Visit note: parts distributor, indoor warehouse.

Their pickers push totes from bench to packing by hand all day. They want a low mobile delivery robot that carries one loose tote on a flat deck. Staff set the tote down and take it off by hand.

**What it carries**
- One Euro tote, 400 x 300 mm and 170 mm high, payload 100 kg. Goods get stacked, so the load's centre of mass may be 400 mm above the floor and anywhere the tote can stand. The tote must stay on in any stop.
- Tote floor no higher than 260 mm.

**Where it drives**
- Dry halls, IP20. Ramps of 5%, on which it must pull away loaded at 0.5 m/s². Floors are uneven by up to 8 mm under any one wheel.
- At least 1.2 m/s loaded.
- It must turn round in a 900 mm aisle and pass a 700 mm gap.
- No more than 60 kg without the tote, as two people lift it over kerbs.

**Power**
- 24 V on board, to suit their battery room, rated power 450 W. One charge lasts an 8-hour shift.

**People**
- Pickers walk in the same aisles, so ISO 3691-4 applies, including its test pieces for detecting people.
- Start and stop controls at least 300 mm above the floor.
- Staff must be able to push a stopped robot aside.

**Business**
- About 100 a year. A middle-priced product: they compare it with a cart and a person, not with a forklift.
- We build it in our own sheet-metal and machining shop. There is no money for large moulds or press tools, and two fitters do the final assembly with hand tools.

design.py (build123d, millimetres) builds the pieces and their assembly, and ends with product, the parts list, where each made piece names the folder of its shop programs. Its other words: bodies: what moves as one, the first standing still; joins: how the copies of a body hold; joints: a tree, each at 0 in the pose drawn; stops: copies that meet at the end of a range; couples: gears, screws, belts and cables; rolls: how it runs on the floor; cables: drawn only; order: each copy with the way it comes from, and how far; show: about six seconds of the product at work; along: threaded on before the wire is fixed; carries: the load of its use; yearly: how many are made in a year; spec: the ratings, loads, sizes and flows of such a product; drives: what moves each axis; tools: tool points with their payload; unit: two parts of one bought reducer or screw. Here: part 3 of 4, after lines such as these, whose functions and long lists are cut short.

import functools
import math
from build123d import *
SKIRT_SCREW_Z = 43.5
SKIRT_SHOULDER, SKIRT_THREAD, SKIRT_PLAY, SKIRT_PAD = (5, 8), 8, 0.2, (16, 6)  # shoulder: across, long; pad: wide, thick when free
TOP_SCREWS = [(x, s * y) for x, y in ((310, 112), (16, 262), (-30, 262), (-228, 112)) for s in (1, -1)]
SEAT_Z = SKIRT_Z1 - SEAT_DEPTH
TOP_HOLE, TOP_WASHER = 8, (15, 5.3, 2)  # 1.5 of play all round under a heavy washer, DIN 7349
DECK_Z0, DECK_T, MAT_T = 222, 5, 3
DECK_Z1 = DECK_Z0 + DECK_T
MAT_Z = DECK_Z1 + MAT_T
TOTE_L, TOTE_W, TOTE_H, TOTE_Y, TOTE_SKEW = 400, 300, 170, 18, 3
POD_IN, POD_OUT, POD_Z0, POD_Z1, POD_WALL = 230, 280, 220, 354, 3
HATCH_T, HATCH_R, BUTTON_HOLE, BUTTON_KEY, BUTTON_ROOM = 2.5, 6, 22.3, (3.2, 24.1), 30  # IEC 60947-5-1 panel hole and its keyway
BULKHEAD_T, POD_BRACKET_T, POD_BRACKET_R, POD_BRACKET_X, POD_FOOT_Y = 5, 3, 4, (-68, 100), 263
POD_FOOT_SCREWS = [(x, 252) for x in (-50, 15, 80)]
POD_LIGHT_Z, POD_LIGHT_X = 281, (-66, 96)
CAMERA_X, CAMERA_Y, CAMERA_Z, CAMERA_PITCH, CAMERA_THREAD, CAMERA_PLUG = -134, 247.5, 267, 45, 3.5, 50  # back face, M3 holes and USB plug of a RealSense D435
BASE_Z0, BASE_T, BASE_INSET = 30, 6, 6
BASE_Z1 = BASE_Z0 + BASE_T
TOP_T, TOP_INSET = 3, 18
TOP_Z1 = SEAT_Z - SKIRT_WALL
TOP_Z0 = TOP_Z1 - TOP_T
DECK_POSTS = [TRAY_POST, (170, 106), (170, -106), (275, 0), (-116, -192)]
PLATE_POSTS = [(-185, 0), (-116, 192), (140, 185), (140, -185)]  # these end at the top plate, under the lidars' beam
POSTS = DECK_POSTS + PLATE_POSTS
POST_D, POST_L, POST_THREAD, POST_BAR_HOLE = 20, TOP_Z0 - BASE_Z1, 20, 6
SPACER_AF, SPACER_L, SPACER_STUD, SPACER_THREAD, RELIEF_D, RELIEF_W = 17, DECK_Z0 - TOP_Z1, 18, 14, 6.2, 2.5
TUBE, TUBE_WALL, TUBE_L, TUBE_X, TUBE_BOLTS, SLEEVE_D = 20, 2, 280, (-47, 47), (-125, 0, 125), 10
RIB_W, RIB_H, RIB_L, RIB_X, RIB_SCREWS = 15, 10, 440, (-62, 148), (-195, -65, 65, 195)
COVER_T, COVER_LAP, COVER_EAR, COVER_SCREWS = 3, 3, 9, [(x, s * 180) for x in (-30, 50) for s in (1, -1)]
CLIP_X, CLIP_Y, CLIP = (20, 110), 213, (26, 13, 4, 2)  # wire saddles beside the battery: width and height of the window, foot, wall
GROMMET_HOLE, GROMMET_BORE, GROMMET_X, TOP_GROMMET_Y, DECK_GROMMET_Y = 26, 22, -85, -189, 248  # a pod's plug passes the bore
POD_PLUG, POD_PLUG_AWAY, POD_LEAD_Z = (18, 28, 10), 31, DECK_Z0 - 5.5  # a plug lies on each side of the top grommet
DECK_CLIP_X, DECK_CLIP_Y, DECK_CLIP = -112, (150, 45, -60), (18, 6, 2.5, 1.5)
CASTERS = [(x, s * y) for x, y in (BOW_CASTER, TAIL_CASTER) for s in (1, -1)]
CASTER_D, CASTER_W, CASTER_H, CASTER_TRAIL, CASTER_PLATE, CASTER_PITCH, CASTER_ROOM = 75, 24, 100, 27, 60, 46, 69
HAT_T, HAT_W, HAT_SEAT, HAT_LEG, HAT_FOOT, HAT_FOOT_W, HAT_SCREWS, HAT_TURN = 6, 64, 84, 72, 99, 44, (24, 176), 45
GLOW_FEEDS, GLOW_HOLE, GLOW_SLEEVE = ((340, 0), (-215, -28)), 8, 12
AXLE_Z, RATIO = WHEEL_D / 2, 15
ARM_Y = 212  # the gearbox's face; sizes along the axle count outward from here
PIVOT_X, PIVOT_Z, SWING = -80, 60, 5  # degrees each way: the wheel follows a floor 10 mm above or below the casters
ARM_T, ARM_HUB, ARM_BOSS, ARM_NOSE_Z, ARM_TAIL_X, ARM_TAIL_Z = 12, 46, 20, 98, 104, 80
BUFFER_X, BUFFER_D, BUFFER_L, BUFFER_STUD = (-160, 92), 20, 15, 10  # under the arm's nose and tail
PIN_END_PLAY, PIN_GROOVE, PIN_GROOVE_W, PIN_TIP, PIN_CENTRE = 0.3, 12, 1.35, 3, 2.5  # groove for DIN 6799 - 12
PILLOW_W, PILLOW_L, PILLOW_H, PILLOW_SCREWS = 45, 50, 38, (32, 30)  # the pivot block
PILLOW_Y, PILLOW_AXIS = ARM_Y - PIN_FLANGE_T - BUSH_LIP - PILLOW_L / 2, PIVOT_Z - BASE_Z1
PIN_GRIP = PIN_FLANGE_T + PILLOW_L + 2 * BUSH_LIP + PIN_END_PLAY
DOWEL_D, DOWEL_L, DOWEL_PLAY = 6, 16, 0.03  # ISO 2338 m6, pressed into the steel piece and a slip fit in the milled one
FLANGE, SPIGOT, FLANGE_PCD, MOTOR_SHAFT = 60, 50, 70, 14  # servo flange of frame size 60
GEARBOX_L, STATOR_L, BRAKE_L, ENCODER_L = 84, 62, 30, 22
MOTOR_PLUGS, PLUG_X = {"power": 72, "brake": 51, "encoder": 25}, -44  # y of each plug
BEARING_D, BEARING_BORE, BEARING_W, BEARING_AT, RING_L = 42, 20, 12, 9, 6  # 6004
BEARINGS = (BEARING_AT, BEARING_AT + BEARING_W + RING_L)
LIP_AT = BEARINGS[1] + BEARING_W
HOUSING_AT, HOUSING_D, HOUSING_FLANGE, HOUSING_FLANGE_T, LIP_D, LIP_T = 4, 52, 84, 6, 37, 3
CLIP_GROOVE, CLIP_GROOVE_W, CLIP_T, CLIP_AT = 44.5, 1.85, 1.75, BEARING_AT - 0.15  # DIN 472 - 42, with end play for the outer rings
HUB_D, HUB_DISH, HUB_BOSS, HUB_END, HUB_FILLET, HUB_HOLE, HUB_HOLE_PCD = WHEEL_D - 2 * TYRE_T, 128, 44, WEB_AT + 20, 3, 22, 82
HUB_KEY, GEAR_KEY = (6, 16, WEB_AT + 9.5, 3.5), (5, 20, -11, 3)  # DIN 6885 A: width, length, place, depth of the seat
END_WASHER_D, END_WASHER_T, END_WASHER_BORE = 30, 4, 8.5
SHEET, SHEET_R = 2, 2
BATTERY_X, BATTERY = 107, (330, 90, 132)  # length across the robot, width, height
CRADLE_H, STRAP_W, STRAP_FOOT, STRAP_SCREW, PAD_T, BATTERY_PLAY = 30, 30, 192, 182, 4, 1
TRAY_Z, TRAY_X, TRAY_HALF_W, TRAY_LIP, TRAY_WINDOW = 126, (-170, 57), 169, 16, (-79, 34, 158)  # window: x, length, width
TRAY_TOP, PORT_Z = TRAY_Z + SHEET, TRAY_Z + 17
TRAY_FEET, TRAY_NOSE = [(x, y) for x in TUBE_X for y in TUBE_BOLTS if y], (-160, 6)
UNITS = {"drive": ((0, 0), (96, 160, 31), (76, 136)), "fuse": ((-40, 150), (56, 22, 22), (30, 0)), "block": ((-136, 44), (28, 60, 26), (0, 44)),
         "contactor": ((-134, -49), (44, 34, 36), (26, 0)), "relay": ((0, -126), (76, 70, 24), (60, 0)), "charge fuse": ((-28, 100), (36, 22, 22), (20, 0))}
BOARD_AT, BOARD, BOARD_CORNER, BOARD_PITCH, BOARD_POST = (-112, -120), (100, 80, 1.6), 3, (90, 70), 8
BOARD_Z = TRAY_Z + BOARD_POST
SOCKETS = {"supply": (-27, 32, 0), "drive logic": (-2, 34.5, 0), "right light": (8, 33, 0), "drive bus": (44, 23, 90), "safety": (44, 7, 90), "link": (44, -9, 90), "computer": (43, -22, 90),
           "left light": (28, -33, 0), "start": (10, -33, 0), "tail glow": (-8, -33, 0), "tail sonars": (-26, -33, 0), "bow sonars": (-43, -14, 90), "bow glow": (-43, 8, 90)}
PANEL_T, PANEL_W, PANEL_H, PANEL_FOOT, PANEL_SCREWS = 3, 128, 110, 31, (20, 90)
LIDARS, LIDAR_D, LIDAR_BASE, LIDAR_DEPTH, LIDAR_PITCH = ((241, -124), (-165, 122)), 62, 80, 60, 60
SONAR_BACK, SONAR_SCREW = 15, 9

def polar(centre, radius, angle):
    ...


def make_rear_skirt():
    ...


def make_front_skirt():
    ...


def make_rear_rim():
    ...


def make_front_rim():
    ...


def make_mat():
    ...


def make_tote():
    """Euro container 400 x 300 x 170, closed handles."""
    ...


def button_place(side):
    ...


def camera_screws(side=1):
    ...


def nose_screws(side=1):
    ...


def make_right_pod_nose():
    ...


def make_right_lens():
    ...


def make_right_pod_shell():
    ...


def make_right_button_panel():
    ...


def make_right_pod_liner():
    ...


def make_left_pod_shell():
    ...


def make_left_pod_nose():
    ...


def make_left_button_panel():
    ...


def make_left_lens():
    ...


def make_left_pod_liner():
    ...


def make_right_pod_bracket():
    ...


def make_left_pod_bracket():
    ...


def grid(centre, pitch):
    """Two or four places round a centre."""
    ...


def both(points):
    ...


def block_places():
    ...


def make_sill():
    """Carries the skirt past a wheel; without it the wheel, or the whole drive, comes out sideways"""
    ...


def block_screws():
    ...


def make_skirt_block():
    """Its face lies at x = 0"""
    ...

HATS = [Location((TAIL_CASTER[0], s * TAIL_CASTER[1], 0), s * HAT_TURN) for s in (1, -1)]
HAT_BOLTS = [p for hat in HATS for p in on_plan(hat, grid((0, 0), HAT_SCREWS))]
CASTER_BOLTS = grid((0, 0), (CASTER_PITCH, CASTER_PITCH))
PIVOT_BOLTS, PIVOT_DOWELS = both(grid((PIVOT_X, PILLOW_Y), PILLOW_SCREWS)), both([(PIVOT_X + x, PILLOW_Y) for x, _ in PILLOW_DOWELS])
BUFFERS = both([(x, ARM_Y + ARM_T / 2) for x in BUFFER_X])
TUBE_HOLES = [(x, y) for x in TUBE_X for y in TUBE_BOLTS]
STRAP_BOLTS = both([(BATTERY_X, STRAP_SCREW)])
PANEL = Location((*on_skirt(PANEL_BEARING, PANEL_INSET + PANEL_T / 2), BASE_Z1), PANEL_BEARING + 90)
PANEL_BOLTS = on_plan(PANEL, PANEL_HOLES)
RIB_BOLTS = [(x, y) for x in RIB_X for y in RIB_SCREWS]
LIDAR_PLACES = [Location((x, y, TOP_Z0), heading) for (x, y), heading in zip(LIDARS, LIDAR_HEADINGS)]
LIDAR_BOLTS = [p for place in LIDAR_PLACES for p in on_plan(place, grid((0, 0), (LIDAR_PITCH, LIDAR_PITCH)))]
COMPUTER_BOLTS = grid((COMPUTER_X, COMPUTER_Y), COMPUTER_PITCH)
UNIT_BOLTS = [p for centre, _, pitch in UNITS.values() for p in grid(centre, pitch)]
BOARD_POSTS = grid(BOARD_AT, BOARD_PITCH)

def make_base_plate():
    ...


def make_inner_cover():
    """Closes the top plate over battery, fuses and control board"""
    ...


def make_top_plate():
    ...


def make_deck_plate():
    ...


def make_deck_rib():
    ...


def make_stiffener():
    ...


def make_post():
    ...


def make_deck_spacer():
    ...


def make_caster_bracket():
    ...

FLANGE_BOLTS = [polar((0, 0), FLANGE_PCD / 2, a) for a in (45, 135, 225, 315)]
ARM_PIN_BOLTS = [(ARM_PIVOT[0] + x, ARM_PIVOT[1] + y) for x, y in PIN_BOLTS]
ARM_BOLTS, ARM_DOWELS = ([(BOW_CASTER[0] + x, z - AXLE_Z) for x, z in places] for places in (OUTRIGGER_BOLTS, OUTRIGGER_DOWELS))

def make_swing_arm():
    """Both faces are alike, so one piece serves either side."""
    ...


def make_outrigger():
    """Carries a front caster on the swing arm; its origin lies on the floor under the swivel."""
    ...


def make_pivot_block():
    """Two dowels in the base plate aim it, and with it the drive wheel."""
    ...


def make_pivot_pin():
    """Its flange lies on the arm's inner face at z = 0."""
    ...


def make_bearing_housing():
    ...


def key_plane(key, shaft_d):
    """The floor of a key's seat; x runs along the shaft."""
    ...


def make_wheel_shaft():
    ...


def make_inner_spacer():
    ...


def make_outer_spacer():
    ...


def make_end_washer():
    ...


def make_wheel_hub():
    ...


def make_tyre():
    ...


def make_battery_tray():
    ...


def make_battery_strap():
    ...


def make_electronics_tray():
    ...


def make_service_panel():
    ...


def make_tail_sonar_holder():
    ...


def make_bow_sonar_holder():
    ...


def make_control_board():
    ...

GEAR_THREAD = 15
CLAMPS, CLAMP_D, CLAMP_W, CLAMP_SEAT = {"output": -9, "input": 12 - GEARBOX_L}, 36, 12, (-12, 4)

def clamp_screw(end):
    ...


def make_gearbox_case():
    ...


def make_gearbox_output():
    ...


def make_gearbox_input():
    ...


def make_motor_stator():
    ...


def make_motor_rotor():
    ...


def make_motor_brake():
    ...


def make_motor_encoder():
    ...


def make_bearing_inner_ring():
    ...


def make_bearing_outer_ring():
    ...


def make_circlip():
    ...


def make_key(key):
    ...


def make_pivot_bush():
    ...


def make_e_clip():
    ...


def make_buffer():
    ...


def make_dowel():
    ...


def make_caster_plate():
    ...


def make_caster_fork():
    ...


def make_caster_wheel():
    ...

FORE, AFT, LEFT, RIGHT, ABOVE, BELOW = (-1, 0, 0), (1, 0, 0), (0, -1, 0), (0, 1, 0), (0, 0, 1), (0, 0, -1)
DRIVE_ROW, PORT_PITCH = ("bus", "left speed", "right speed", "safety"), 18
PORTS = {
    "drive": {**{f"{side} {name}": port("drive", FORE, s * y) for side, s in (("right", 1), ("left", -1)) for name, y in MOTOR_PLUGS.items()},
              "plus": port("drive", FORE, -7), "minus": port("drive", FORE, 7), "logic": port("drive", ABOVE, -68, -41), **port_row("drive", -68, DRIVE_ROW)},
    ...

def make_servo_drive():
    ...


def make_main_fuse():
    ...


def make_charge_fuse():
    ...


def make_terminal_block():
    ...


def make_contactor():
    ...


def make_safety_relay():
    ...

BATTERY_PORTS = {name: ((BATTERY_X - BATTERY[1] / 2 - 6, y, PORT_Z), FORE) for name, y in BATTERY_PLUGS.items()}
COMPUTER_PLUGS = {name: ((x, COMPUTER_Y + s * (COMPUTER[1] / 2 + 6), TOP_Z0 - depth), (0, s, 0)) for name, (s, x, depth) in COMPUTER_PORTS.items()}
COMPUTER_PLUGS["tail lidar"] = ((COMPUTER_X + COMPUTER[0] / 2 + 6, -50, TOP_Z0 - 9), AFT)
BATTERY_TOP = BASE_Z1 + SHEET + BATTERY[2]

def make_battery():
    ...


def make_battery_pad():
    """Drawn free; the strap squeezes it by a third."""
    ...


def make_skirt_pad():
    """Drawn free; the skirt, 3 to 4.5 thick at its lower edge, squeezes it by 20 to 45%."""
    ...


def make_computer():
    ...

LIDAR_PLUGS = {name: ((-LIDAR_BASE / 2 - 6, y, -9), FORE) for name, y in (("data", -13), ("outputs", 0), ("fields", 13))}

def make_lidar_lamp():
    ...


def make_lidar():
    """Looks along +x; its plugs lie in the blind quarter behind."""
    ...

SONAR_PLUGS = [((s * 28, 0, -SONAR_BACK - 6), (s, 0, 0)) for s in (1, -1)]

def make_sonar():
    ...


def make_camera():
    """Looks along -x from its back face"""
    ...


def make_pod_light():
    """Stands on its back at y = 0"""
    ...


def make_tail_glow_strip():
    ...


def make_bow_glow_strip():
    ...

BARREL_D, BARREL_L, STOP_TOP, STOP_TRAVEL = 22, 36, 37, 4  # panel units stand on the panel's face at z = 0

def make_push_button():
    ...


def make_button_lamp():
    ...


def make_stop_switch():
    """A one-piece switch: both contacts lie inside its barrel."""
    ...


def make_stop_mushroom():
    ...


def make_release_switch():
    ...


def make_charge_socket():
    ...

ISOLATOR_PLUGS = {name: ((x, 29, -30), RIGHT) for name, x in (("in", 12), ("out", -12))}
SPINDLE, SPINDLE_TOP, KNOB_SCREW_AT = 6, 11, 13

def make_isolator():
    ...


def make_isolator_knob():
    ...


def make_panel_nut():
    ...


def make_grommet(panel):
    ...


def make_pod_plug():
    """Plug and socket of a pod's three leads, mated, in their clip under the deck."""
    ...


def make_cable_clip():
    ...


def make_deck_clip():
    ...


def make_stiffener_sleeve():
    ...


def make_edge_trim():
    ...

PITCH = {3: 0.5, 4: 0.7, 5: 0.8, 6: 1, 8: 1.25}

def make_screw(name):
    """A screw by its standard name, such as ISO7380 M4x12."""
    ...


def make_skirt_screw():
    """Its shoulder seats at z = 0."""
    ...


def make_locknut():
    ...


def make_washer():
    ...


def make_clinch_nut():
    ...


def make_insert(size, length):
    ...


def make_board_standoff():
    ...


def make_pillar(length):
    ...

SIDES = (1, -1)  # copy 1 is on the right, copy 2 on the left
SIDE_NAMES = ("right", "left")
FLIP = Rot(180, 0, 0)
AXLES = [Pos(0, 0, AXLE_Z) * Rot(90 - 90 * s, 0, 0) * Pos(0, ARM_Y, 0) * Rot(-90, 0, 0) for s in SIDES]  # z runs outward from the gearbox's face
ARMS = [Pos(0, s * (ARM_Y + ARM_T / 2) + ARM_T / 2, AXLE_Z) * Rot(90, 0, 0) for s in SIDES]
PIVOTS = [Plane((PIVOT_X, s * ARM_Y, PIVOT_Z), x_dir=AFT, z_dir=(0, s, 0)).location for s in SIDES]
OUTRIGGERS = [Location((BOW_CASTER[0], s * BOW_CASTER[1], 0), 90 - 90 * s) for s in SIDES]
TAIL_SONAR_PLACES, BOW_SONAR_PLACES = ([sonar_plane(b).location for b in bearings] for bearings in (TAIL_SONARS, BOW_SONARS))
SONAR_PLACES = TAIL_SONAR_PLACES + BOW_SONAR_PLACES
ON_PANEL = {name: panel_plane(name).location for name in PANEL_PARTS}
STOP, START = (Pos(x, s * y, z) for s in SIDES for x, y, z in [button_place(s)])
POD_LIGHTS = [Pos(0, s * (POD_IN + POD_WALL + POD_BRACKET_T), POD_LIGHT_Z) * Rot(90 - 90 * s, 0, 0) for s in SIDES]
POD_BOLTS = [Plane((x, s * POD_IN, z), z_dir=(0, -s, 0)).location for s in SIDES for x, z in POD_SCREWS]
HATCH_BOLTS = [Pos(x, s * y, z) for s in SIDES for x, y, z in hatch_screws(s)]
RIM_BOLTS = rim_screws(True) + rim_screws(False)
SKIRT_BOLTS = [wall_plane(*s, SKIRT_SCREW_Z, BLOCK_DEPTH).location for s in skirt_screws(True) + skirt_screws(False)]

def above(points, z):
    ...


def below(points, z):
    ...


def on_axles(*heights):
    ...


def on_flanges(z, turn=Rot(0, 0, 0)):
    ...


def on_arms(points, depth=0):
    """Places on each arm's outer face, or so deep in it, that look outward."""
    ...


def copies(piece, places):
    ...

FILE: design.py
# Screws by their job: standard name, places. Those in metal threads are set with medium threadlocker, except where they pass through plastic:
# these have a dry nylon patch, and the top screws are tightened to 1 N m
SCREWS = {
    "Block screw": ("ISO7380 M4x16", below(block_screws(), BASE_Z0)),
    "Stiffener screw": ("ISO7380 M6x35", below(TUBE_HOLES, BASE_Z0)),
    "Pillar screw": ("ISO7380 M6x16", below([TRAY_NOSE], BASE_Z0)),
    "Caster screw": ("ISO7380 M6x10", below([(x + u, y + v) for x, y in CASTERS for u, v in CASTER_BOLTS], CASTER_H - 3)),
    "Bracket screw": ("ISO7380 M6x12", below(HAT_BOLTS, BASE_Z0)),
    "Pivot block screw": ("ISO7380 M6x20", below(PIVOT_BOLTS, BASE_Z0)),
    "Pivot pin screw": ("ISO7380 M5x20", on_arms(ARM_PIN_BOLTS)),
    "Outrigger screw": ("ISO7380 M6x20", on_arms(ARM_BOLTS)),
    "Post screw": ("ISO7380 M8x20", below(POSTS, BASE_Z0)),
    "Plate screw": ("ISO7380 M8x20", above(PLATE_POSTS, TOP_Z1)),
    "Housing screw": ("ISO4762 M5x30", on_flanges(ARM_T + HOUSING_FLANGE_T)),
    "Motor screw": ("ISO4762 M5x20", on_flanges(-GEARBOX_L - 8, FLIP)),
    "Clamp screw": ("ISO4762 M4x12", [axle * clamp_screw(end) for axle in AXLES for end in CLAMPS]),
    "Wheel screw": ("ISO7380 M8x20", on_axles(HUB_END + END_WASHER_T)),
    "Knob screw": ("ISO7045 M3x8", [ON_PANEL["isolator"] * Pos(0, 0, KNOB_SCREW_AT)]),
    "Panel screw": ("ISO7380 M5x12", below(PANEL_BOLTS, BASE_Z0)),
    "Unit screw": ("ISO7380 M4x8", below(UNIT_BOLTS, TRAY_Z)),
    "Board screw": ("ISO7045 M3x8", above(BOARD_POSTS, BOARD_Z + BOARD[2])),
    "Tray screw": ("ISO7380 M6x12", above([*TRAY_FEET, TRAY_NOSE], TRAY_TOP)),
    "Strap screw": ("ISO4762 M6x10", above(STRAP_BOLTS, BASE_Z1 + 2 * SHEET)),
    "Lidar screw": ("ISO10642 M3x10", above(LIDAR_BOLTS, TOP_Z1)),
    "Computer screw": ("ISO7380 M4x10", above(COMPUTER_BOLTS, TOP_Z1)),
    "Sonar screw": ("TAPPING 2.9x9.5", [place * Pos(0, s * SONAR_SCREW, -SONAR_BACK - 2) * FLIP for place in SONAR_PLACES for s in SIDES]),
    "Top screw": ("ISO7380 M5x12", above(TOP_SCREWS + COVER_SCREWS, SEAT_Z + TOP_WASHER[2])),
    "Rib screw": ("ISO10642 M5x12", above(RIB_BOLTS, DECK_Z1)),
    "Rim screw": ("TAPPING 3.5x13", below(RIM_BOLTS, DECK_Z0)),
    "Camera screw": ("ISO7045 M3x16", [place for s in SIDES for place in camera_screws(s)]),
    "Nose screw": ("TAPPING 2.9x13", [place for s in SIDES for place in nose_screws(s)]),
    "Pod screw": ("ISO7380 M4x16", POD_BOLTS),
    "Button panel screw": ("ISO10642 M3x8", HATCH_BOLTS),
    "Pod foot screw": ("ISO7380 M5x12", below(both(POD_FOOT_SCREWS), DECK_Z0)),
    "Deck screw": ("ISO10642 M6x16", above(DECK_POSTS, DECK_Z1)),
}


def screws(job):
    name, places = SCREWS[job]
    return copies(make_screw(name), places)


if __name__ == "__main__":
    assembly = Compound(children=[
        Pos(0, 0, BASE_Z0) * make_base_plate(),  # Base plate-1
        *copies(make_skirt_block(), block_places()),  # Skirt block
        *copies(make_sill(), [Pos(0, 0, SKIRT_SCREW_Z) * turn for turn in (Rot(0, 0, 0), FLIP)]),  # Sill
        *copies(make_stiffener_sleeve(), above(TUBE_HOLES, BASE_Z1 + TUBE_WALL)),  # Stiffener sleeve
        *copies(make_stiffener(), [Pos(x, 0, BASE_Z1 + TUBE / 2) for x in TUBE_X]),  # Stiffener
        *copies(make_locknut(), above([(x, 0) for x in TUBE_X], BASE_Z1 + TUBE)),  # Stiffener nut
        *copies(make_pillar(TRAY_Z - BASE_Z1 - TUBE), above(TRAY_FEET, BASE_Z1 + TUBE)),  # Tray pillar
        Pos(*TRAY_NOSE, BASE_Z1) * make_pillar(TRAY_Z - BASE_Z1),  # Long pillar-1
        *copies(make_caster_bracket(), [hat * Pos(0, 0, BASE_Z1) for hat in HATS]),  # Caster bracket
        *copies(make_outrigger(), OUTRIGGERS),  # Outrigger
        *copies(make_caster_plate(), above(CASTERS, 0)),  # Caster plate
        *copies(make_caster_fork(), above(CASTERS, 0)),  # Caster fork
        *copies(make_caster_wheel(), [Pos(x + CASTER_TRAIL, y, CASTER_D / 2) * Rot(90, 0, 0) for x, y in CASTERS]),  # Caster wheel
        *copies(make_post(), above(POSTS, BASE_Z1)),  # Post
        *copies(make_pivot_block(), above(both([(PIVOT_X, PILLOW_Y)]), BASE_Z1)),  # Pivot block
        *copies(make_pivot_pin(), PIVOTS),  # Pivot pin
        *copies(make_e_clip(), [pivot * Pos(0, 0, -PIN_GRIP - PIN_GROOVE_W + 0.025) * Rot(0, 0, 90 * s) for pivot, s in zip(PIVOTS, SIDES)]),  # Pin clip
        *copies(make_pivot_bush(), [pivot * Pos(0, 0, PILLOW_Y - ARM_Y) * turn * Pos(0, 0, PILLOW_L / 2) for pivot in PIVOTS for turn in (Rot(0, 0, 0), FLIP)]),  # Pivot bush
        *copies(make_swing_arm(), ARMS),  # Swing arm
        *copies(make_dowel(), [*above(PIVOT_DOWELS, BASE_Z0), *on_arms(ARM_DOWELS, ARM_T + HAT_T)]),  # Dowel
        *copies(make_buffer(), above(BUFFERS, BASE_Z1)),  # Rocker buffer
        *copies(make_bearing_housing(), AXLES),  # Bearing housing
        *copies(make_bearing_outer_ring(), on_axles(*BEARINGS)),  # Bearing outer ring
        *copies(make_bearing_inner_ring(), on_axles(*BEARINGS)),  # Bearing inner ring
        *copies(make_outer_spacer(), on_axles(BEARING_AT + BEARING_W)),  # Outer spacer
        *copies(make_inner_spacer(), on_axles(BEARING_AT + BEARING_W, LIP_AT)),  # Inner spacer
        *copies(make_circlip(), on_axles(CLIP_AT)),  # Circlip
        *copies(make_wheel_shaft(), AXLES),  # Wheel shaft
        *copies(make_key(HUB_KEY), [axle * key_plane(HUB_KEY, BEARING_BORE).location for axle in AXLES]),  # Hub key
        *copies(make_key(GEAR_KEY), [axle * key_plane(GEAR_KEY, MOTOR_SHAFT).location for axle in AXLES]),  # Gearbox key
        *copies(make_wheel_hub(), AXLES),  # Wheel hub
        *copies(make_tyre(), AXLES),  # Tyre
        *copies(make_end_washer(), on_axles(HUB_END)),  # End washer
        *copies(make_gearbox_case(), AXLES),  # Gearbox case
        *copies(make_gearbox_output(), AXLES),  # Gearbox output

        *copies(make_gearbox_input(), AXLES),  # Gearbox input
        *copies(make_motor_stator(), AXLES),  # Motor stator
        *copies(make_motor_rotor(), AXLES),  # Motor rotor
        *copies(make_motor_brake(), AXLES),  # Motor brake
        *copies(make_motor_encoder(), AXLES),  # Motor encoder
        PANEL * make_service_panel(),  # Service panel-1
        ON_PANEL["isolator"] * make_isolator(),  # Isolator-1
        ON_PANEL["isolator"] * make_isolator_knob(),  # Isolator knob-1
        ON_PANEL["charge"] * make_charge_socket(),  # Charge socket-1
        ON_PANEL["release"] * make_release_switch(),  # Brake release switch-1
        START * make_push_button(),  # Push button-1
        START * make_button_lamp(),  # Button lamp-1
        STOP * make_stop_switch(),  # Stop switch-1
        STOP * make_stop_mushroom(),  # Stop mushroom-1
        *copies(make_panel_nut(), [ON_PANEL["isolator"] * FLIP, *(ON_PANEL[n] * Pos(0, 0, -PANEL_T) for n in ("charge", "release")), *(p * Pos(0, 0, -HATCH_T) for p in (STOP, START))]),  # Panel nut
        Pos(0, 0, TRAY_Z) * make_electronics_tray(),  # Electronics tray-1
        Pos(0, 0, TRAY_Z) * make_edge_trim(),  # Edge trim-1
        *copies(make_board_standoff(), above(BOARD_POSTS, TRAY_Z)),  # Board standoff
        Pos(*BOARD_AT, BOARD_Z) * make_control_board(),  # Control board-1
        Location() * make_servo_drive(),  # Servo drive-1
        Location() * make_main_fuse(),  # Main fuse-1
        Location() * make_charge_fuse(),  # Charge fuse-1
        Location() * make_terminal_block(),  # Terminal block-1
        Location() * make_contactor(),  # Contactor-1
        Location() * make_safety_relay(),  # Safety relay-1
        Location((BATTERY_X, 0, BASE_Z1), 90) * make_battery_tray(),  # Battery tray-1
        Location() * make_battery(),  # Battery-1
        Pos(BATTERY_X, 0, BATTERY_TOP + PAD_T) * make_battery_pad(),  # Battery pad-1
        Pos(BATTERY_X, 0, BASE_Z1 + SHEET) * make_battery_strap(),  # Battery strap-1
        Pos(0, 0, TOP_Z0) * make_top_plate(),  # Top plate-1
        *copies(make_clinch_nut(), [*below(TOP_SCREWS, TOP_Z0), *above(PANEL_BOLTS, BASE_Z1 + PANEL_T), *above(both(POD_FOOT_SCREWS), DECK_Z1 + POD_BRACKET_T), *below(COVER_SCREWS, TOP_Z0)]),  # Clinch nut
        Pos(GROMMET_X, TOP_GROMMET_Y, TOP_Z0) * make_grommet(TOP_T),  # Top grommet-1
        *copies(make_cable_clip(), above(both([(x, CLIP_Y) for x in CLIP_X]), TOP_Z0)),  # Cable clip
        Pos(0, 0, TOP_Z1) * make_inner_cover(),  # Inner cover-1
        *copies(make_lidar(), LIDAR_PLACES),  # Lidar
        *copies(make_lidar_lamp(), LIDAR_PLACES),  # Lidar lamp
        Location() * make_computer(),  # Computer-1
        *copies(make_deck_spacer(), above(DECK_POSTS, TOP_Z1)),  # Deck spacer
        Pos(0, 0, BASE_Z0) * make_tail_glow_strip(),  # Tail glow strip-1
        Pos(0, 0, BASE_Z0) * make_bow_glow_strip(),  # Bow glow strip-1
        *copies(make_skirt_pad(), SKIRT_BOLTS),  # Skirt pad
        Location() * make_rear_skirt(),  # Rear skirt-1
        Location() * make_front_skirt(),  # Front skirt-1
        *copies(make_tail_sonar_holder(), TAIL_SONAR_PLACES),  # Tail sonar holder
        *copies(make_bow_sonar_holder(), BOW_SONAR_PLACES),  # Bow sonar holder
        *copies(make_sonar(), SONAR_PLACES),  # Sonar
        *copies(make_washer(), above(TOP_SCREWS + COVER_SCREWS, SEAT_Z)),  # Top washer
        Pos(0, 0, DECK_Z0) * make_deck_plate(),  # Deck plate-1
        *copies(make_deck_rib(), [Pos(x, 0, DECK_Z0 - RIB_H / 2) for x in RIB_X]),  # Deck rib
        *copies(make_grommet(DECK_T), above(both([(GROMMET_X, DECK_GROMMET_Y)]), DECK_Z0)),  # Deck grommet
        *copies(make_pod_plug(), [Pos(GROMMET_X, TOP_GROMMET_Y + s * POD_PLUG_AWAY, DECK_Z0) for s in SIDES]),  # Pod plug
        *copies(make_deck_clip(), [Location((DECK_CLIP_X, y, DECK_Z0), 90) for y in DECK_CLIP_Y]),  # Deck clip
        Location() * make_rear_rim(),  # Rear rim-1
        Location() * make_front_rim(),  # Front rim-1
        Pos(0, 0, DECK_Z1) * make_mat(),  # Mat-1
        Pos(0, 0, DECK_Z1) * make_right_pod_bracket(),  # Right pod bracket-1
        Pos(0, 0, DECK_Z1) * make_left_pod_bracket(),  # Left pod bracket-1
        Location() * make_right_pod_shell(),  # Right pod shell-1
        Location() * make_left_pod_shell(),  # Left pod shell-1
        Location() * make_right_pod_nose(),  # Right pod nose-1
        Location() * make_left_pod_nose(),  # Left pod nose-1
        Location() * make_right_pod_liner(),  # Right pod liner-1
        Location() * make_left_pod_liner(),  # Left pod liner-1
        Location() * make_right_button_panel(),  # Right button panel-1
        Location() * make_left_button_panel(),  # Left button panel-1
        Location() * make_right_lens(),  # Right lens-1
        Location() * make_left_lens(),  # Left lens-1
        *copies(make_pod_light(), POD_LIGHTS),  # Pod light
        *copies(make_camera(), [Pos(CAMERA_X, s * CAMERA_Y, CAMERA_Z) for s in SIDES]),  # Camera
        *copies(make_insert(4, 8), [place * Pos(0, 0, -POD_WALL - POD_BRACKET_T) for place in POD_BOLTS]),  # Pod insert
        *copies(make_insert(3, 4), [place * Pos(0, 0, -HATCH_T) for place in HATCH_BOLTS]),  # Button panel insert
        *screws("Block screw"),  # Block screw
        *screws("Stiffener screw"),  # Stiffener screw
        *screws("Pillar screw"),  # Pillar screw
        *screws("Caster screw"),  # Caster screw
        *screws("Bracket screw"),  # Bracket screw
        *screws("Pivot block screw"),  # Pivot block screw
        *screws("Pivot pin screw"),  # Pivot pin screw
        *screws("Outrigger screw"),  # Outrigger screw
        *screws("Post screw"),  # Post screw
        *screws("Plate screw"),  # Plate screw
        *screws("Housing screw"),  # Housing screw
        *screws("Motor screw"),  # Motor screw
        *screws("Clamp screw"),  # Clamp screw
        *screws("Wheel screw"),  # Wheel screw
        *screws("Knob screw"),  # Knob screw
        *screws("Panel screw"),  # Panel screw
        *screws("Unit screw"),  # Unit screw
        *screws("Board screw"),  # Board screw
        *screws("Tray screw"),  # Tray screw
        *screws("Strap screw"),  # Strap screw
        *screws("Lidar screw"),  # Lidar screw
        *screws("Computer screw"),  # Computer screw
        *screws("Sonar screw"),  # Sonar screw
        *copies(make_skirt_screw(), SKIRT_BOLTS),  # Skirt screw
        *screws("Top screw"),  # Top screw
        *screws("Rib screw"),  # Rib screw
        *screws("Rim screw"),  # Rim screw
        *screws("Camera screw"),  # Camera screw
        *screws("Nose screw"),  # Nose screw
        *screws("Pod screw"),  # Pod screw
        *screws("Button panel screw"),  # Button panel screw
        *screws("Pod foot screw"),  # Pod foot screw
        *screws("Deck screw"),  # Deck screw
        Location((0, TOTE_Y, MAT_Z), TOTE_SKEW) * make_tote(),  # Tote-1
    ])

# ---------------------------------------------------------------- wiring
def socket(name):
    x, y, _ = SOCKETS[name]
    return (BOARD_AT[0] + x, BOARD_AT[1] + y, BOARD_Z + BOARD[2]), ABOVE


def terminal(pole):
    """The board's supply enters from the edge, at a pitch of 5.08: -1 is plus, 1 minus."""
    (x, y, z), _ = socket("supply")
    return (x + pole * 5.08 / 2, y + 4, z + 3.5), RIGHT


def placed(place, plug):
    """A plug of a unit, where that unit stands."""
    point, way = plug
    at = (place * Pos(point)).position
    return tuple(at), tuple((place * Pos(Vector(point) + Vector(way))).position - at)


def lead(d, finish, start, *corners, end, first="frame"):
    """A cable from plug to plug by way of these corners, each bent to 3.4 diameters."""
    points = [Vector(p) for p in (start[0], *corners, end[0])]
    ways = [(b - a).normalized() for a, b in zip(points, points[1:])]
    through = [(points[0], ways[0])]
    for corner, before, after in zip(points[1:], ways, ways[1:]):
        reach = 3.4 * d * math.tan(math.radians(before.get_angle(after)) / 2)
        through += [(corner - before * reach, before), (corner + after * reach, after)]
    through.append((points[-1], ways[-1]))
    through = [t for k, t in enumerate(through) if not k or (t[0] - through[k - 1][0]).length > 0.5]
    return {"d": d, "finish": finish, "through": [[first if not k else "frame", [round(v, 2) for v in p], [round(v, 3) for v in way]] for k, (p, way) in enumerate(through)]}


def motor_port(side, name):
    return (PLUG_X, (1 if side == "right" else -1) * MOTOR_PLUGS[name], AXLE_Z), FORE


def motor_lead(side, name, d, finish):
    """Leaves the arm in a slack loop through the tray's window."""
    end = PORTS["drive"][f"{side} {name}"]
    y = end[0][1]
    return lead(d, finish, motor_port(side, name), (TRAY_WINDOW[0], y, AXLE_Z), (TRAY_WINDOW[0], y, PORT_Z), end=end, first=f"{side} arm")


POD_LANES, POD_ROWS = {"camera": -5, "button": 0, "light": 5}, (3, 11)  # each pod's row of leads stands so far off the top grommet's middle, going down and coming up
LOOP_X, LOOP_Z = -50, 100  # a loop in each pod's leads lets the deck rise 150 mm before the plugs are parted
COIL_R, COIL_PITCH, COIL_TURNS = 11, 4, 12  # a coiled lead follows each half of the skirt as it is drawn off


def pod_port(s, what, way):
    """The end of a pod's plug that looks that way along y."""
    return (GROMMET_X + POD_LANES[what], TOP_GROMMET_Y + s * POD_PLUG_AWAY + way * POD_PLUG[1] / 2, POD_LEAD_Z), (0, way, 0)


def pod_tail(s, what, d, finish):
    """From a unit in a pod down through the deck to the pod's plug; the right pod's leads cross under the deck in their clips."""
    x, y, camera, (u, v, top) = GROMMET_X + POD_LANES[what], s * DECK_GROMMET_Y, CAMERA_Z + CAMERA_PLUG, button_place(s)
    inside = {"camera": [((CAMERA_X + 9, s * CAMERA_Y, camera), AFT), (x, y, camera)], "light": [((POD_LIGHT_X[0], y, POD_LIGHT_Z), FORE), (x, y, POD_LIGHT_Z)],
              "button": [((u, s * v, top - BARREL_L), BELOW), (u, s * v, 300), (x, y, 300)]}[what]
    clipped = DECK_CLIP_X + POD_LANES[what]
    crossing = [(x, y - 22), (clipped, DECK_CLIP_Y[0] + 15), (clipped, DECK_CLIP_Y[-1] - 15), (x, DECK_CLIP_Y[-1] - 70)] if s > 0 else []
    return lead(d, finish, *inside, *((*corner, POD_LEAD_Z) for corner in [(x, y), *crossing]), end=pod_port(s, what, s))


def pod_lead(s, what, rise):
    """Where a lead leaves the pod's plug, and its corners down into the body, round its loop and up to that height."""
    lane, (down, up) = POD_LANES[what], (TOP_GROMMET_Y + s * row for row in POD_ROWS)
    x = GROMMET_X + lane
    return [pod_port(s, what, -s), (x, down, POD_LEAD_Z), (x, down, LOOP_Z + lane), (LOOP_X - lane, up, LOOP_Z + lane), (LOOP_X - lane, up, rise)]


def lidar_lead(plug, reach, drop=None):
    """A lidar's plug and the corner so far out from it, and under that the corner that the lead drops to."""
    x, y, z = Vector(plug[0]) + Vector(plug[1]) * reach
    return [plug, (x, y, z), *([(x, y, drop)] if drop else [])]


def arch(name):
    """From the servo drive across to the safety relay."""
    start, end = PORTS["drive"][name], PORTS["relay"][name]
    return lead(4, ALARM, start, *((x, y, start[0][2] + 14) for (x, y, _), _ in (start, end)), end=end)


def sonar_plug(k, which):
    return placed(SONAR_PLACES[k], SONAR_PLUGS[which])


def sonar_link(a, b):
    """From one sonar on to its neighbour, along the skirt."""
    start, end = sonar_plug(a, 0), sonar_plug(b, 1)
    return lead(3, SIGNAL, start, *(Vector(point) + Vector(way) * 15 for point, way in (start, end)), end=end)


def coiled_lead(start, before, coil, way, after, end):
    """A sonar lead that drops into its coil at that point and leaves it downward; the coil runs along x, that way."""
    (x, y, z), turns = coil, []
    for k in range(1, 4 * COIL_TURNS):
        c, s = polar((0, 0), 1, 90 * k)
        heading = Vector(way * COIL_PITCH / (2 * math.pi * COIL_R), s, -c).normalized()
        turns.append(["frame", [x + way * COIL_PITCH * k / 4, round(y + COIL_R * (1 - c), 2), round(z - COIL_R * s, 2)], [round(v, 3) for v in heading]])
    first, last = lead(3, SIGNAL, start, *before, end=(coil, ABOVE)), lead(3, SIGNAL, ((x + way * COIL_PITCH * COIL_TURNS, y, z), BELOW), *after, end=end)
    return {**first, "through": first["through"] + turns + last["through"]}


RED, BLUE, DATA, SIGNAL, ALARM = "red rubber", "blue rubber", "black rubber", "grey rubber", "yellow rubber"
ISOLATOR_PORTS = {name: placed(ON_PANEL["isolator"], plug) for name, plug in ISOLATOR_PLUGS.items()}
PANEL_PORTS = {f"{unit} {name}": placed(ON_PANEL[unit], ((u, v, -BARREL_L), BELOW)) for unit, name, u, v in (
    ("charge", "plus", 4, 4), ("charge", "minus", -4, 4), ("charge", "pilot", 0, -5), ("release", "pilot", 0, -5), ("release", "out", 0, 5))}
TAIL_LIDAR, BOW_LIDAR = ({name: placed(place, plug) for name, plug in LIDAR_PLUGS.items()} for place in LIDAR_PLACES)
GLOW_PORTS = [((x, y, BASE_Z0 + GLOW_SLEEVE), ABOVE) for x, y in GLOW_FEEDS]

# Rails
#   24 V, 40 A: battery, main fuse, isolator, terminal block; 6 mm2 leads, red and blue.
#   24 V switched, 20 A, 50 A peak: terminal block, contactor, the servo drive's power stage.
#   24 V, 2.9 A, never switched by a stop: terminal block, 4 A fuse F1 on the control board; it feeds the lights, both converters, the servo drive's logic
#     with its bus and encoders, and the safety relay, and through that the lidars, the contactor's coil and the brakes.
#   12 V, 2 A of 3 A: converter on the control board, for the computer. 5 V: the computer's USB for the cameras, the board's regulator for the sonars.
#   Charging, 15 A: charge socket, 20 A charge fuse, the battery's protection board; 2.5 mm2 leads, red and blue, good for 26 A.
#   The 24 V rails are the pack's own voltage, 21 V empty to 29.4 V full. Relay, lidars, drive and contactor are bought for that range; the drive chops its brake outputs to 24 V,
#     and the control board, which measures the rail, pulses the lights down to their rated current.
# Loads and inputs
#   Each motor (10 A, 25 A peak), encoder and brake (0.3 A): a channel of the servo drive, by its own lead. The encoders' signals are looped through to the safety relay by the speed leads.
#   The drive's safety lead carries both torque-off channels, the quick-stop request and the brakes' feed from the relay, and the drive's ready contact back.
#     A brake lifts only while the relay feeds it and the drive, already holding its wheel, switches it on. The drive tries each brake's torque at every start-up.
#   Safety relay, inputs: both speed leads, both lidars' field outputs, stop button (two break contacts), the charge socket's pilot pair, the release switch,
#     the contactor's mirror contact, the drive's ready contact, the board's run signal (it lapses if the computer falls silent), and the start button.
#   Safety relay, outputs: torque off, quick stop, brakes' feed, contactor's coil, and the choice of field by each lidar's fields lead.
#   Start button, safety relay's state, pod lights, glow strips, both sonar chains (RS485), the drive's CAN bus and logic supply: control board.
#     The run signal and the relay's state are 24 V when on (IEC 61131-2), so a broken or grounded core reads as a stop.
#   Lidars and cameras (USB) and the control board's link (RS-232): computer. No lead crosses the battery; they pass its ends in the wire saddles.
# Stopping
#   The relay picks the field from both wheels' speed and direction. It reaches past the skirt, the way that the robot is going, by 0.15 s of travel, the ramp and a margin:
#     1.6 m at 1.5 m/s, 0.7 m at 0.8 m/s, 0.2 m at 0.3 m/s and 0.12 m at 0.1 m/s, and 0.3 m round the tail's sweep on the spot. At rest it is the skirt's outline, so the robot can dock and back away.
#   Protective stop, by a field or the run signal: the motors brake at 1 m/s2, the brakes close at rest, and then torque goes off (SS1). The contactor stays closed.
#     Two seconds after the field has cleared the robot starts again by itself. Sonars, cameras and the lidars' warning fields only slow or halt it through the bus.
#   Emergency stop, by the stop button, the charge plug or the release switch: the same ramp, and then the contactor opens too. Only this stop latches; the start button resets it, unless the contactor has welded.
#   The brakes stop a moving robot only if the supply fails, the drive is not ready or the speed leaves the ramp.
#   With the release switch on, the relay keeps torque off and has the drive lift both brakes from its logic side, so that a stopped robot can be pushed.
# Only the single red and blue leads have one core; the others are drawn as their sheath, with all their cores inside
CABLES = [
    # Battery to drive
    lead(5, RED, BATTERY_PORTS["plus"], (9, 116, 143), (9, 116, 178), (-92, 150, 178), (-92, 150, 143), end=PORTS["fuse"]["in"]),
    lead(5, RED, PORTS["fuse"]["out"], (33, 150, 143), (33, 162, 178), (33, 210, 170), (140, 210, 170), (166, 204, 170), end=ISOLATOR_PORTS["in"]),
    lead(5, RED, ISOLATOR_PORTS["out"], (187, 192, 170), (170, 222, 170), (-130, 222, 170), (-232, 122, 160), (-175, 62, 143), end=PORTS["block"]["plus in"]),
    lead(5, RED, PORTS["block"]["plus out"], (-201, 26, 143), (-201, -49, 143), end=PORTS["contactor"]["in"]),
    lead(5, RED, PORTS["contactor"]["out"], (-134, -7, 143), end=PORTS["drive"]["plus"]),
    lead(5, BLUE, BATTERY_PORTS["minus"], (12, 92, 143), (12, 127, 143), (-97, 127, 143), (-136, 88, 143), end=PORTS["block"]["minus in"]),
    lead(5, BLUE, PORTS["block"]["minus out"], (-96, 42, 143), (-96, 7, 143), end=PORTS["drive"]["minus"]),
    # Charging
    lead(4, RED, PANEL_PORTS["charge plus"], (122, 205, 124), (122, 205, 152), (-66, 205, 152), (-66, 165, 171), (-66, 100, 171), (-66, 100, 143), end=PORTS["charge fuse"]["in"]),
    lead(4, RED, PORTS["charge fuse"]["out"], (12, 100, 143), (12, 100, 172), (12, 136, 172), (12, 136, 143), end=BATTERY_PORTS["charge plus"]),
    lead(4, BLUE, PANEL_PORTS["charge minus"], (128, 199, 124), (128, 199, 158), (41, 199, 158), (41, 154, 143), end=BATTERY_PORTS["charge minus"]),
    # Safety circuit
    lead(4, ALARM, *pod_lead(1, "button", 173), (-9, -148, 173), end=PORTS["relay"]["stop"]),
    lead(4, ALARM, *lidar_lead(BOW_LIDAR["outputs"], 187), (0, -126, 175), end=PORTS["relay"]["bow outputs"]),
    lead(4, ALARM, *lidar_lead(BOW_LIDAR["fields"], 176), (-18, -126, 175), end=PORTS["relay"]["bow fields"]),
    lead(4, ALARM, *lidar_lead(TAIL_LIDAR["outputs"], 14, 119), (200, -130, 119), (160, -160, 119), (160, -160, 170), (160, -204, 170), (27, -204, 170), (27, -148, 173), end=PORTS["relay"]["tail outputs"]),
    lead(4, ALARM, *lidar_lead(TAIL_LIDAR["fields"], 14, 119), (210, -136, 119), (168, -168, 119), (168, -168, 170), (168, -210, 170), (9, -210, 170), (9, -148, 173), end=PORTS["relay"]["tail fields"]),
    lead(3, ALARM, PANEL_PORTS["charge pilot"], (126, 205, 115), (126, 205, 92), (159, 205, 92), (159, 159, 92), (159, 159, 115), (208, 159, 115), end=PANEL_PORTS["release pilot"]),
    lead(5, ALARM, PANEL_PORTS["release out"], (205, 153, 125), (205, 153, 170), (146, 203, 170), (52, 203, 170), (52, -126, 177), (18, -126, 177), end=PORTS["relay"]["release"]),
    lead(4, ALARM, socket("safety"), (-68, -113, 172), (-27, -148, 172), end=PORTS["relay"]["board"]),
    lead(3, ALARM, PORTS["relay"]["coil"], (-27, -104, 171), (-93, -104, 171), (-93, -49, 171), (-93, -49, 143), end=PORTS["contactor"]["coil"]),
    *map(arch, DRIVE_ROW[1:]),
    # Control board
    lead(3, RED, PORTS["block"]["board plus"], (-142, 26, 172), (-142, -72, 172), (-142, -72, 139), end=terminal(-1)),
    lead(3, BLUE, PORTS["block"]["board minus"], (-130, 26, 172), (-136, -72, 172), (-136, -72, 139), end=terminal(1)),
    lead(3, SIGNAL, socket("drive bus"), (-68, -97, 177), (-27, -68, 177), end=PORTS["drive"]["bus"]),
    lead(3, DATA, socket("drive logic"), (-114, -85.5, 177), (-41, -68, 177), end=PORTS["drive"]["logic"]),
    lead(4, SIGNAL, *pod_lead(-1, "button", 163), (-102, -153, 163), end=socket("start")),
    lead(3, SIGNAL, *pod_lead(-1, "light", 150), (-84, -153, 157), end=socket("left light")),
    lead(3, SIGNAL, *pod_lead(1, "light", 157), (-55, -87, 157), (-104, -87, 157), end=socket("right light")),
    lead(4, SIGNAL, socket("bow glow"), (-155, -112, 162), (-215, -112, 162), (-215, -28, 162), end=GLOW_PORTS[1]),
    lead(4, SIGNAL, socket("tail glow"), (-120, -153, 170), (-132, -178, 170), (-132, -222, 170), (140, -222, 170), (140, -222, 118), (215, -170, 118), (340, 0, 118), end=GLOW_PORTS[0]),
    coiled_lead(socket("tail sonars"), [(-138, -153, 177), (-138, -222, 177), (160, -222, 177)], (160, -222, 150), 1, [(208, -222, 130), (279, -165, 130)], sonar_plug(0, 1)),
    coiled_lead(socket("bow sonars"), [(-155, -134, 173), (-155, -206, 173)], (-155, -206, 152), -1, [(-203, -206, 130), (-230, -144, 130)], sonar_plug(5, 0)),
    # Computer
    lead(4, DATA, socket("computer"), (-69, -142, 170), (-69, -216, 170), (178, -216, 170), (182, -145, 150), end=COMPUTER_PLUGS["supply"]),
    lead(3, SIGNAL, socket("link"), (-68, -129, 177), (-68, -216, 177), (197, -216, 177), (182, -140, 159), end=COMPUTER_PLUGS["link"]),
    lead(4, DATA, *pod_lead(-1, "camera", 177), (-10, -210, 177), (191, -210, 177), (182, -145, 168), end=COMPUTER_PLUGS["left camera"]),
    lead(4, DATA, *pod_lead(1, "camera", 150), (-8, -204, 177), (180, -204, 177), end=COMPUTER_PLUGS["right camera"]),
    lead(4, DATA, *lidar_lead(BOW_LIDAR["data"], 34), (-100, 210, 177), (165, 210, 177), (192, 120, 177), end=COMPUTER_PLUGS["bow lidar"]),
    lead(4, DATA, *lidar_lead(TAIL_LIDAR["data"], 14, 113), (292, -50, 113), (292, -50, 175), end=COMPUTER_PLUGS["tail lidar"]),
    # Motors, pods and sonar chains
    *(motor_lead(side, name, d, finish) for side in SIDE_NAMES for name, d, finish in (("power", 7, "orange rubber"), ("brake", 4, DATA), ("encoder", 5, "green rubber"))),
    *(pod_tail(s, what, d, finish) for s in SIDES for what, d, finish in (("camera", 4, DATA), ("button", 4, ALARM if s > 0 else SIGNAL), ("light", 3, SIGNAL))),
    *(sonar_link(k, k + 1) for k in (0, 1, 3, 4)),
]

# ---------------------------------------------------------------- the product
WHITE, GREY, COATED, BLACK, ALLOY, STEEL, DARK = "white paint", "#565c5a paint", "black paint", "black plastic", "aluminium", "zinc steel", "blackened steel"
BAR, BENT, MILD, FREE_CUTTING = "aluminium 6061-T6", "aluminium 5052-H32", "mild steel S235", "free-cutting steel 11SMnPb30"
MOTOR = "brushless servo motor 24 V 200 W, frame 60, 0.64 N m, 3000 rpm, with 0.65 N m spring-applied holding brake and safety-rated sine-cosine encoder of 1024 lines"
GEARBOX = "planetary gearbox 15:1, two stages, frame 60, keyed clamping hubs 14 at input and output, sealed"
CASTER = "swivel plate caster 75 mm, polyurethane tread, ball races, 60 kg"
LIDAR, ISOLATOR = "2D safety lidar 270 degrees, protective field 4 m, 16 field sets chosen by its inputs, two switching outputs, 24 V 4 W, supply 17 to 30 V, USB data", "battery isolator switch 48 V 63 A, M22 mounting"
SERVO = "dual servo drive 24 V, 2 x 15 A, 30 A peak, supply 18 to 36 V, CAN, with separate logic supply, two-channel safe torque off, quick-stop input, ready contact, two brake outputs chopped to 24 V, encoder loop-through and braking chopper"
RELAY = "programmable safety relay 24 V 5 W, supply 17 to 30 V, monitors speed and direction of two encoders, sixteen inputs to IEC 61131-2 type 3, four delayed outputs of 2 A, ten PNP signal outputs, automatic and manual restart"
BUTTON, STOP_BUTTON = "push button 22 mm, two make contacts, with ring lamp 24 V", "one-piece emergency stop button 22 mm, latching, two break contacts 24 V 3 A"


def made(name, material, finish, **more):
    return {name: {"folder": name.lower().replace(" ", "_"), "material": material, "finish": finish, **more}}


def bought(name, what, finish=None, material=None, grams=None, **more):
    return {name: {"bought": what, **{k: v for k, v in dict(finish=finish, material=material, grams=grams, **more).items() if v}}}


def thread(d, start, end, male=False, pitch=None):
    return {"male": male, "d": d, "pitch": pitch or PITCH[d], "from": list(start), "to": list(end)}


def threads(d, points, z0, z1):
    return [thread(d, (x, y, z0), (x, y, z1)) for x, y in points]


def tray_unit(name, key, what, finish, grams):
    centre, _, pitch = UNITS[key]
    return bought(name, what, finish, "aluminium" if key == "drive" else "PA6", grams, threads=threads(4, grid(centre, pitch), TRAY_TOP, TRAY_TOP + 9))


def pillar(name, length):
    return bought(name, f"hexagon spacer M6 x {length:.0f}, female both ends", STEEL, "steel", threads=[thread(6, (0, 0, 0), (0, 0, 14)), thread(6, (0, 0, length), (0, 0, length - 14))])


def barrel(z0, z1, male=True):
    return [thread(BARREL_D, (0, 0, z0), (0, 0, z1), male, 1)]


PIECES = [
    made("Base plate", MILD, COATED), made("Top plate", BENT, COATED), made("Deck plate", BAR, COATED), made("Inner cover", "ABS", BLACK),
    made("Skirt block", BAR, ALLOY), made("Sill", BAR, ALLOY), made("Deck rib", BAR, COATED), made("Stiffener", MILD, COATED), made("Caster bracket", MILD, STEEL),
    made("Post", BAR, ALLOY, threads=[thread(8, (0, 0, POST_L), (0, 0, POST_L - POST_THREAD)), thread(8, (0, 0, 0), (0, 0, POST_THREAD))]),
    made("Deck spacer", BAR, COATED, threads=[thread(8, (0, 0, -RELIEF_W), (0, 0, -SPACER_STUD), male=True), thread(6, (0, 0, SPACER_L), (0, 0, SPACER_L - SPACER_THREAD))]),
    made("Swing arm", BAR, ALLOY), made("Outrigger", MILD, STEEL), made("Pivot block", BAR, ALLOY), made("Pivot pin", "alloy steel 42CrMo4", DARK),
    made("Bearing housing", BAR, ALLOY), made("Wheel shaft", "alloy steel 42CrMo4", DARK),
    made("Inner spacer", FREE_CUTTING, DARK), made("Outer spacer", FREE_CUTTING, DARK), made("End washer", FREE_CUTTING, STEEL),
    made("Wheel hub", BAR, ALLOY), made("Tyre", "rubber NR", "#3a3a3c rubber"),
    made("Battery tray", MILD, STEEL), made("Battery strap", MILD, STEEL), made("Electronics tray", BENT, ALLOY), made("Service panel", BENT, COATED),
    made("Control board", "FR4", "green"), made("Tail sonar holder", "PA12", BLACK), made("Bow sonar holder", "PA12", BLACK),
    made("Rear skirt", "ABS", GREY), made("Front skirt", "ABS", GREY), made("Rear rim", "ABS", WHITE), made("Front rim", "ABS", WHITE), made("Mat", "rubber", "#2b2a2b rubber"),
    *(made(f"{side} {name}", material, finish) for side in ("Right", "Left") for name, material, finish in (
        ("pod bracket", BENT, ALLOY), ("pod shell", "PA12", WHITE), ("pod nose", "PA12", WHITE), ("button panel", "PA12", WHITE), ("pod liner", "PA12", BLACK), ("lens", "resin", "#c9efff plastic"))),
    bought("Motor stator", MOTOR, "black paint", "steel", 700), bought("Motor rotor", MOTOR, "steel", "steel", 330), bought("Motor brake", MOTOR, DARK, "steel", 380), bought("Motor encoder", MOTOR, BLACK, "PA6", 70),
    bought("Gearbox case", GEARBOX, ALLOY, "steel", 780, threads=threads(5, FLANGE_BOLTS, 0, -GEAR_THREAD) + threads(5, FLANGE_BOLTS, -GEARBOX_L, GEAR_THREAD - GEARBOX_L)),
    *(bought(f"Gearbox {end}", GEARBOX, "steel", "steel", grams, threads=[thread(4, (CLAMP_SEAT[0], -1, CLAMPS[end]), (CLAMP_SEAT[0], -13, CLAMPS[end]))]) for end, grams in (("output", 280), ("input", 140))),
    bought("Bearing outer ring", "BEARING 6004"), bought("Bearing inner ring", "BEARING 6004"),
    bought("Circlip", "circlip DIN 472 - 42 x 1.75", DARK, "spring steel", 6, flexible=True), bought("Pin clip", "DIN6799 12"), bought("Dowel", f"ISO2338 {DOWEL_D}x{DOWEL_L}"),
    bought("Hub key", "parallel key DIN 6885 A 6 x 6 x 16", "steel", "steel C45"), bought("Gearbox key", "parallel key DIN 6885 A 5 x 5 x 20", "steel", "steel C45"),
    bought("Pivot bush", "flanged wrapped bush ISO 3547, 16 x 18 x 17, flange 24 x 1, bronze with PTFE lining", "bronze", "phosphor bronze"),
    bought("Rocker buffer", "rubber buffer 20 x 15 with steel stud M6 x 10", "black rubber", "rubber", 12, threads=[thread(6, (0, 0, 0), (0, 0, -BUFFER_STUD), male=True)]),
    bought("Caster plate", CASTER, STEEL, "steel", 170), bought("Caster fork", CASTER, STEEL, "steel", 170), bought("Caster wheel", CASTER, "#8a8d90 rubber", "PA6", 140),
    bought("Battery", "lithium-ion battery pack 24 V 45 Ah, 7S9P of size 21700, with protection board (BMS), thermistor and two webbing handles", "#23262b plastic", "ABS", 7500),
    bought("Skirt pad", "self-adhesive EPDM foam pad 16 x 15 x 6, hole 6", "black foam", "foam"),
    bought("Battery pad", "self-adhesive foam strip 300 x 26 x 6", "black foam", "foam"),
    tray_unit("Servo drive", "drive", SERVO, "black anodised aluminium", 450),
    tray_unit("Main fuse", "fuse", "MIDI fuse 40 A 58 V in its holder", BLACK, 60), tray_unit("Terminal block", "block", "two-pole distribution terminal block 80 A", "grey plastic", 110),
    tray_unit("Charge fuse", "charge fuse", "blade fuse 20 A 58 V in its holder", BLACK, 40),
    tray_unit("Contactor", "contactor", "DC contactor 50 A, coil 24 V 3 W for 18 to 32 V, with precharge and mirror contact", BLACK, 150), tray_unit("Safety relay", "relay", RELAY, "yellow plastic", 200),
    bought("Computer", "fanless computer 12 V 15 W with Wi-Fi, RS-232 port and inertial sensor", "#4a4f57 paint", "aluminium", 1000, threads=threads(4, COMPUTER_BOLTS, TOP_Z0, TOP_Z0 - 10)),
    bought("Lidar", LIDAR, BLACK, "PC", 700, threads=threads(3, grid((0, 0), (LIDAR_PITCH, LIDAR_PITCH)), 0, -10)), bought("Lidar lamp", LIDAR, "#2ecc55 plastic", "PC"),
    bought("Camera", "depth camera RealSense D435, USB 5 V 2 W", "#2d3034 paint", "aluminium", 72, threads=[thread(3, (0, 0, s * CAMERA_PITCH / 2), (-CAMERA_THREAD, 0, s * CAMERA_PITCH / 2)) for s in SIDES]),
    bought("Sonar", "ultrasonic sensor module 5 V 0.1 W, beam 60 degrees, RS485", "#1b1c1e plastic", "FR4", 14),
    bought("Pod light", "LED strip 24 V 2 W, ice blue, self-adhesive", "white plastic", "PC", 12),
    bought("Tail glow strip", "side-bending LED strip 24 V 6 W, blue, self-adhesive", "#2a3cff plastic", "PVC", 45), bought("Bow glow strip", "side-bending LED strip 24 V 1 W, blue, self-adhesive", "#2a3cff plastic", "PVC", 10),
    bought("Isolator", ISOLATOR, BLACK, "PA6", 130, threads=barrel(0, 6) + threads(3, [(0, 0)], SPINDLE_TOP, 2)), bought("Isolator knob", ISOLATOR, "red plastic", "PA6"),
    bought("Charge socket", "keyed charge socket, two poles of 20 A and a pilot pair, M22 mounting", BLACK, "PA6", 30, threads=barrel(-PANEL_T, -14)),
    bought("Brake release switch", "rotary selector switch 22 mm, two positions, two make and one break contact 24 V 3 A", BLACK, "PA6", 30, threads=barrel(-PANEL_T, -14)),
    bought("Push button", BUTTON, "#3c3f3e paint", "stainless steel", 30, threads=barrel(0, -14)), bought("Button lamp", BUTTON, "#7df0a0 plastic", "PC"),
    bought("Stop switch", STOP_BUTTON, BLACK, "PA6", 35, threads=barrel(0, -14)), bought("Stop mushroom", STOP_BUTTON, "#e8402e plastic", "PA6", 15),
    bought("Panel nut", "panel ring nut M22 x 1", BLACK, "PA6", threads=barrel(0, -4, male=False)),
    bought("Top grommet", "rubber grommet 22 x 26 for 3 mm", "black rubber", "rubber"), bought("Deck grommet", "rubber grommet 22 x 26 for 5 mm", "black rubber", "rubber"),
    bought("Pod plug", "keyed in-line plug and socket for three leads, in a self-adhesive clip", BLACK, "PA6", 15), bought("Cable clip", "self-adhesive locking wire saddle 26 x 13", BLACK, "PA6"),
    bought("Deck clip", "self-adhesive flat wire saddle 18 x 6", BLACK, "PA6"), bought("Stiffener sleeve", "spacer sleeve 10 x 6.4 x 18", STEEL, "steel"),
    bought("Edge trim", "rubber edge grommet strip for 2 mm", "black rubber", "rubber"),

    pillar("Tray pillar", TRAY_Z - BASE_Z1 - TUBE), pillar("Long pillar", TRAY_Z - BASE_Z1),
    bought("Stiffener nut", "ISO7040 M6"), bought("Clinch nut", "CLINCH M5"), bought("Board standoff", f"STANDOFF M3x{BOARD_POST}"),
    bought("Top washer", "heavy washer DIN 7349, 5.3 x 15 x 2", STEEL, "steel"), bought("Pod insert", "INSERT M4x8"), bought("Button panel insert", "INSERT M3x4"),
    bought("Skirt screw", "low-head shoulder screw M4 x 8, shoulder 5 x 8, nylon patch", DARK, "steel", threads=[thread(4, (0, 0, 0), (0, 0, -SKIRT_THREAD), male=True)]),
    *(bought(job, name, STEEL if job == "Top screw" else DARK if job in ("Pod screw", "Button panel screw", "Computer screw", "Lidar screw") else None) for job, (name, _) in SCREWS.items()),
    bought("Tote", "Euro stacking container 400 x 300 x 170", "#1c3678 plastic", "PP", 980, prop=True),
]


def some(name, first, count=1):
    """Names of so many copies, from that number on."""
    return [f"{name}-{first + k}" for k in range(count)]


def share(name, k, count):
    """The k-th set of count copies."""
    return some(name, (k - 1) * count + 1, count)


def every(job):
    return some(job, 1, len(SCREWS[job][1]))


def put(names, way=None, travel=40):
    names = [names] if isinstance(names, str) else names
    return {"put": names, "from": [round(v, 4) for v in way], "travel": travel} if way else {"put": names}


def group(name, *steps):
    return {"group": name, "steps": list(steps)}


def outward(place):
    return tuple(Plane(place).z_dir)


def caster_group(k, bracket, *first):
    return group(f"caster {k}", put(bracket), *first, put([f"Caster plate-{k}", f"Caster fork-{k}", f"Caster wheel-{k}"], BELOW, 110), put(share("Caster screw", k, 4), BELOW, 110))


def drive_steps(k, s):
    out, inward = (0, s, 0), (0, -s, 0)
    (outer_a, outer_b), (inner_a, inner_b), (between, thrust), (bush_out, bush_in) = (share(name, k, 2) for name in ("Bearing outer ring", "Bearing inner ring", "Inner spacer", "Pivot bush"))
    return [
        group(f"bearing unit {k}", put(f"Bearing housing-{k}"), put([outer_b, inner_b], inward), put([f"Outer spacer-{k}", between], inward), put([outer_a, inner_a], inward),
              put(f"Circlip-{k}", inward, 15), put(f"Wheel shaft-{k}", inward, 70), put(thrust, out), put([f"Hub key-{k}", f"Gearbox key-{k}"], AFT, 10)),
        group(f"wheel {k}", put(f"Wheel hub-{k}"), {"put": [f"Tyre-{k}"], "in_place": "poured"}),  # pressed and cured on the hub
        group(f"pivot block {k}", put(f"Pivot block-{k}"), put(bush_out, out, 20), put(bush_in, inward, 20)),
        caster_group(k, f"Outrigger-{k}", put(share("Dowel", 2 + k, 2), out, 20)),
        group(f"drive {k}", put(f"Swing arm-{k}"), put(f"Pivot pin-{k}", inward, 15), put(share("Pivot pin screw", k, 4), out, 25),
              put(f"@pivot block {k}", inward, 60), put(f"Pin clip-{k}", ABOVE, 25), put(f"@caster {k}", inward, 15), put(share("Outrigger screw", k, 3), out, 25), put(f"@bearing unit {k}", out, 60),
              put([f"Gearbox {part}-{k}" for part in ("case", "output", "input")], inward), put(share("Housing screw", k, 4), out),
              put([f"Motor {part}-{k}" for part in ("stator", "rotor", "brake", "encoder")], inward), put(share("Motor screw", k, 4), inward, 25), put(share("Clamp screw", k, 2), (0, 0, -s)),
              put(f"@wheel {k}", out, 60), put(f"End washer-{k}", out, 10), put(f"Wheel screw-{k}", out, 25)),
        put(f"@drive {k}", ABOVE, 180), put(share("Pivot block screw", k, 4), BELOW, 25),
    ]


def sonar_steps(k, holder):
    inward = tuple(-v for v in outward(SONAR_PLACES[k - 1]))
    return [put(holder, inward, 20), put(f"Sonar-{k}", inward, 20), put(share("Sonar screw", k, 2), inward, 15)]
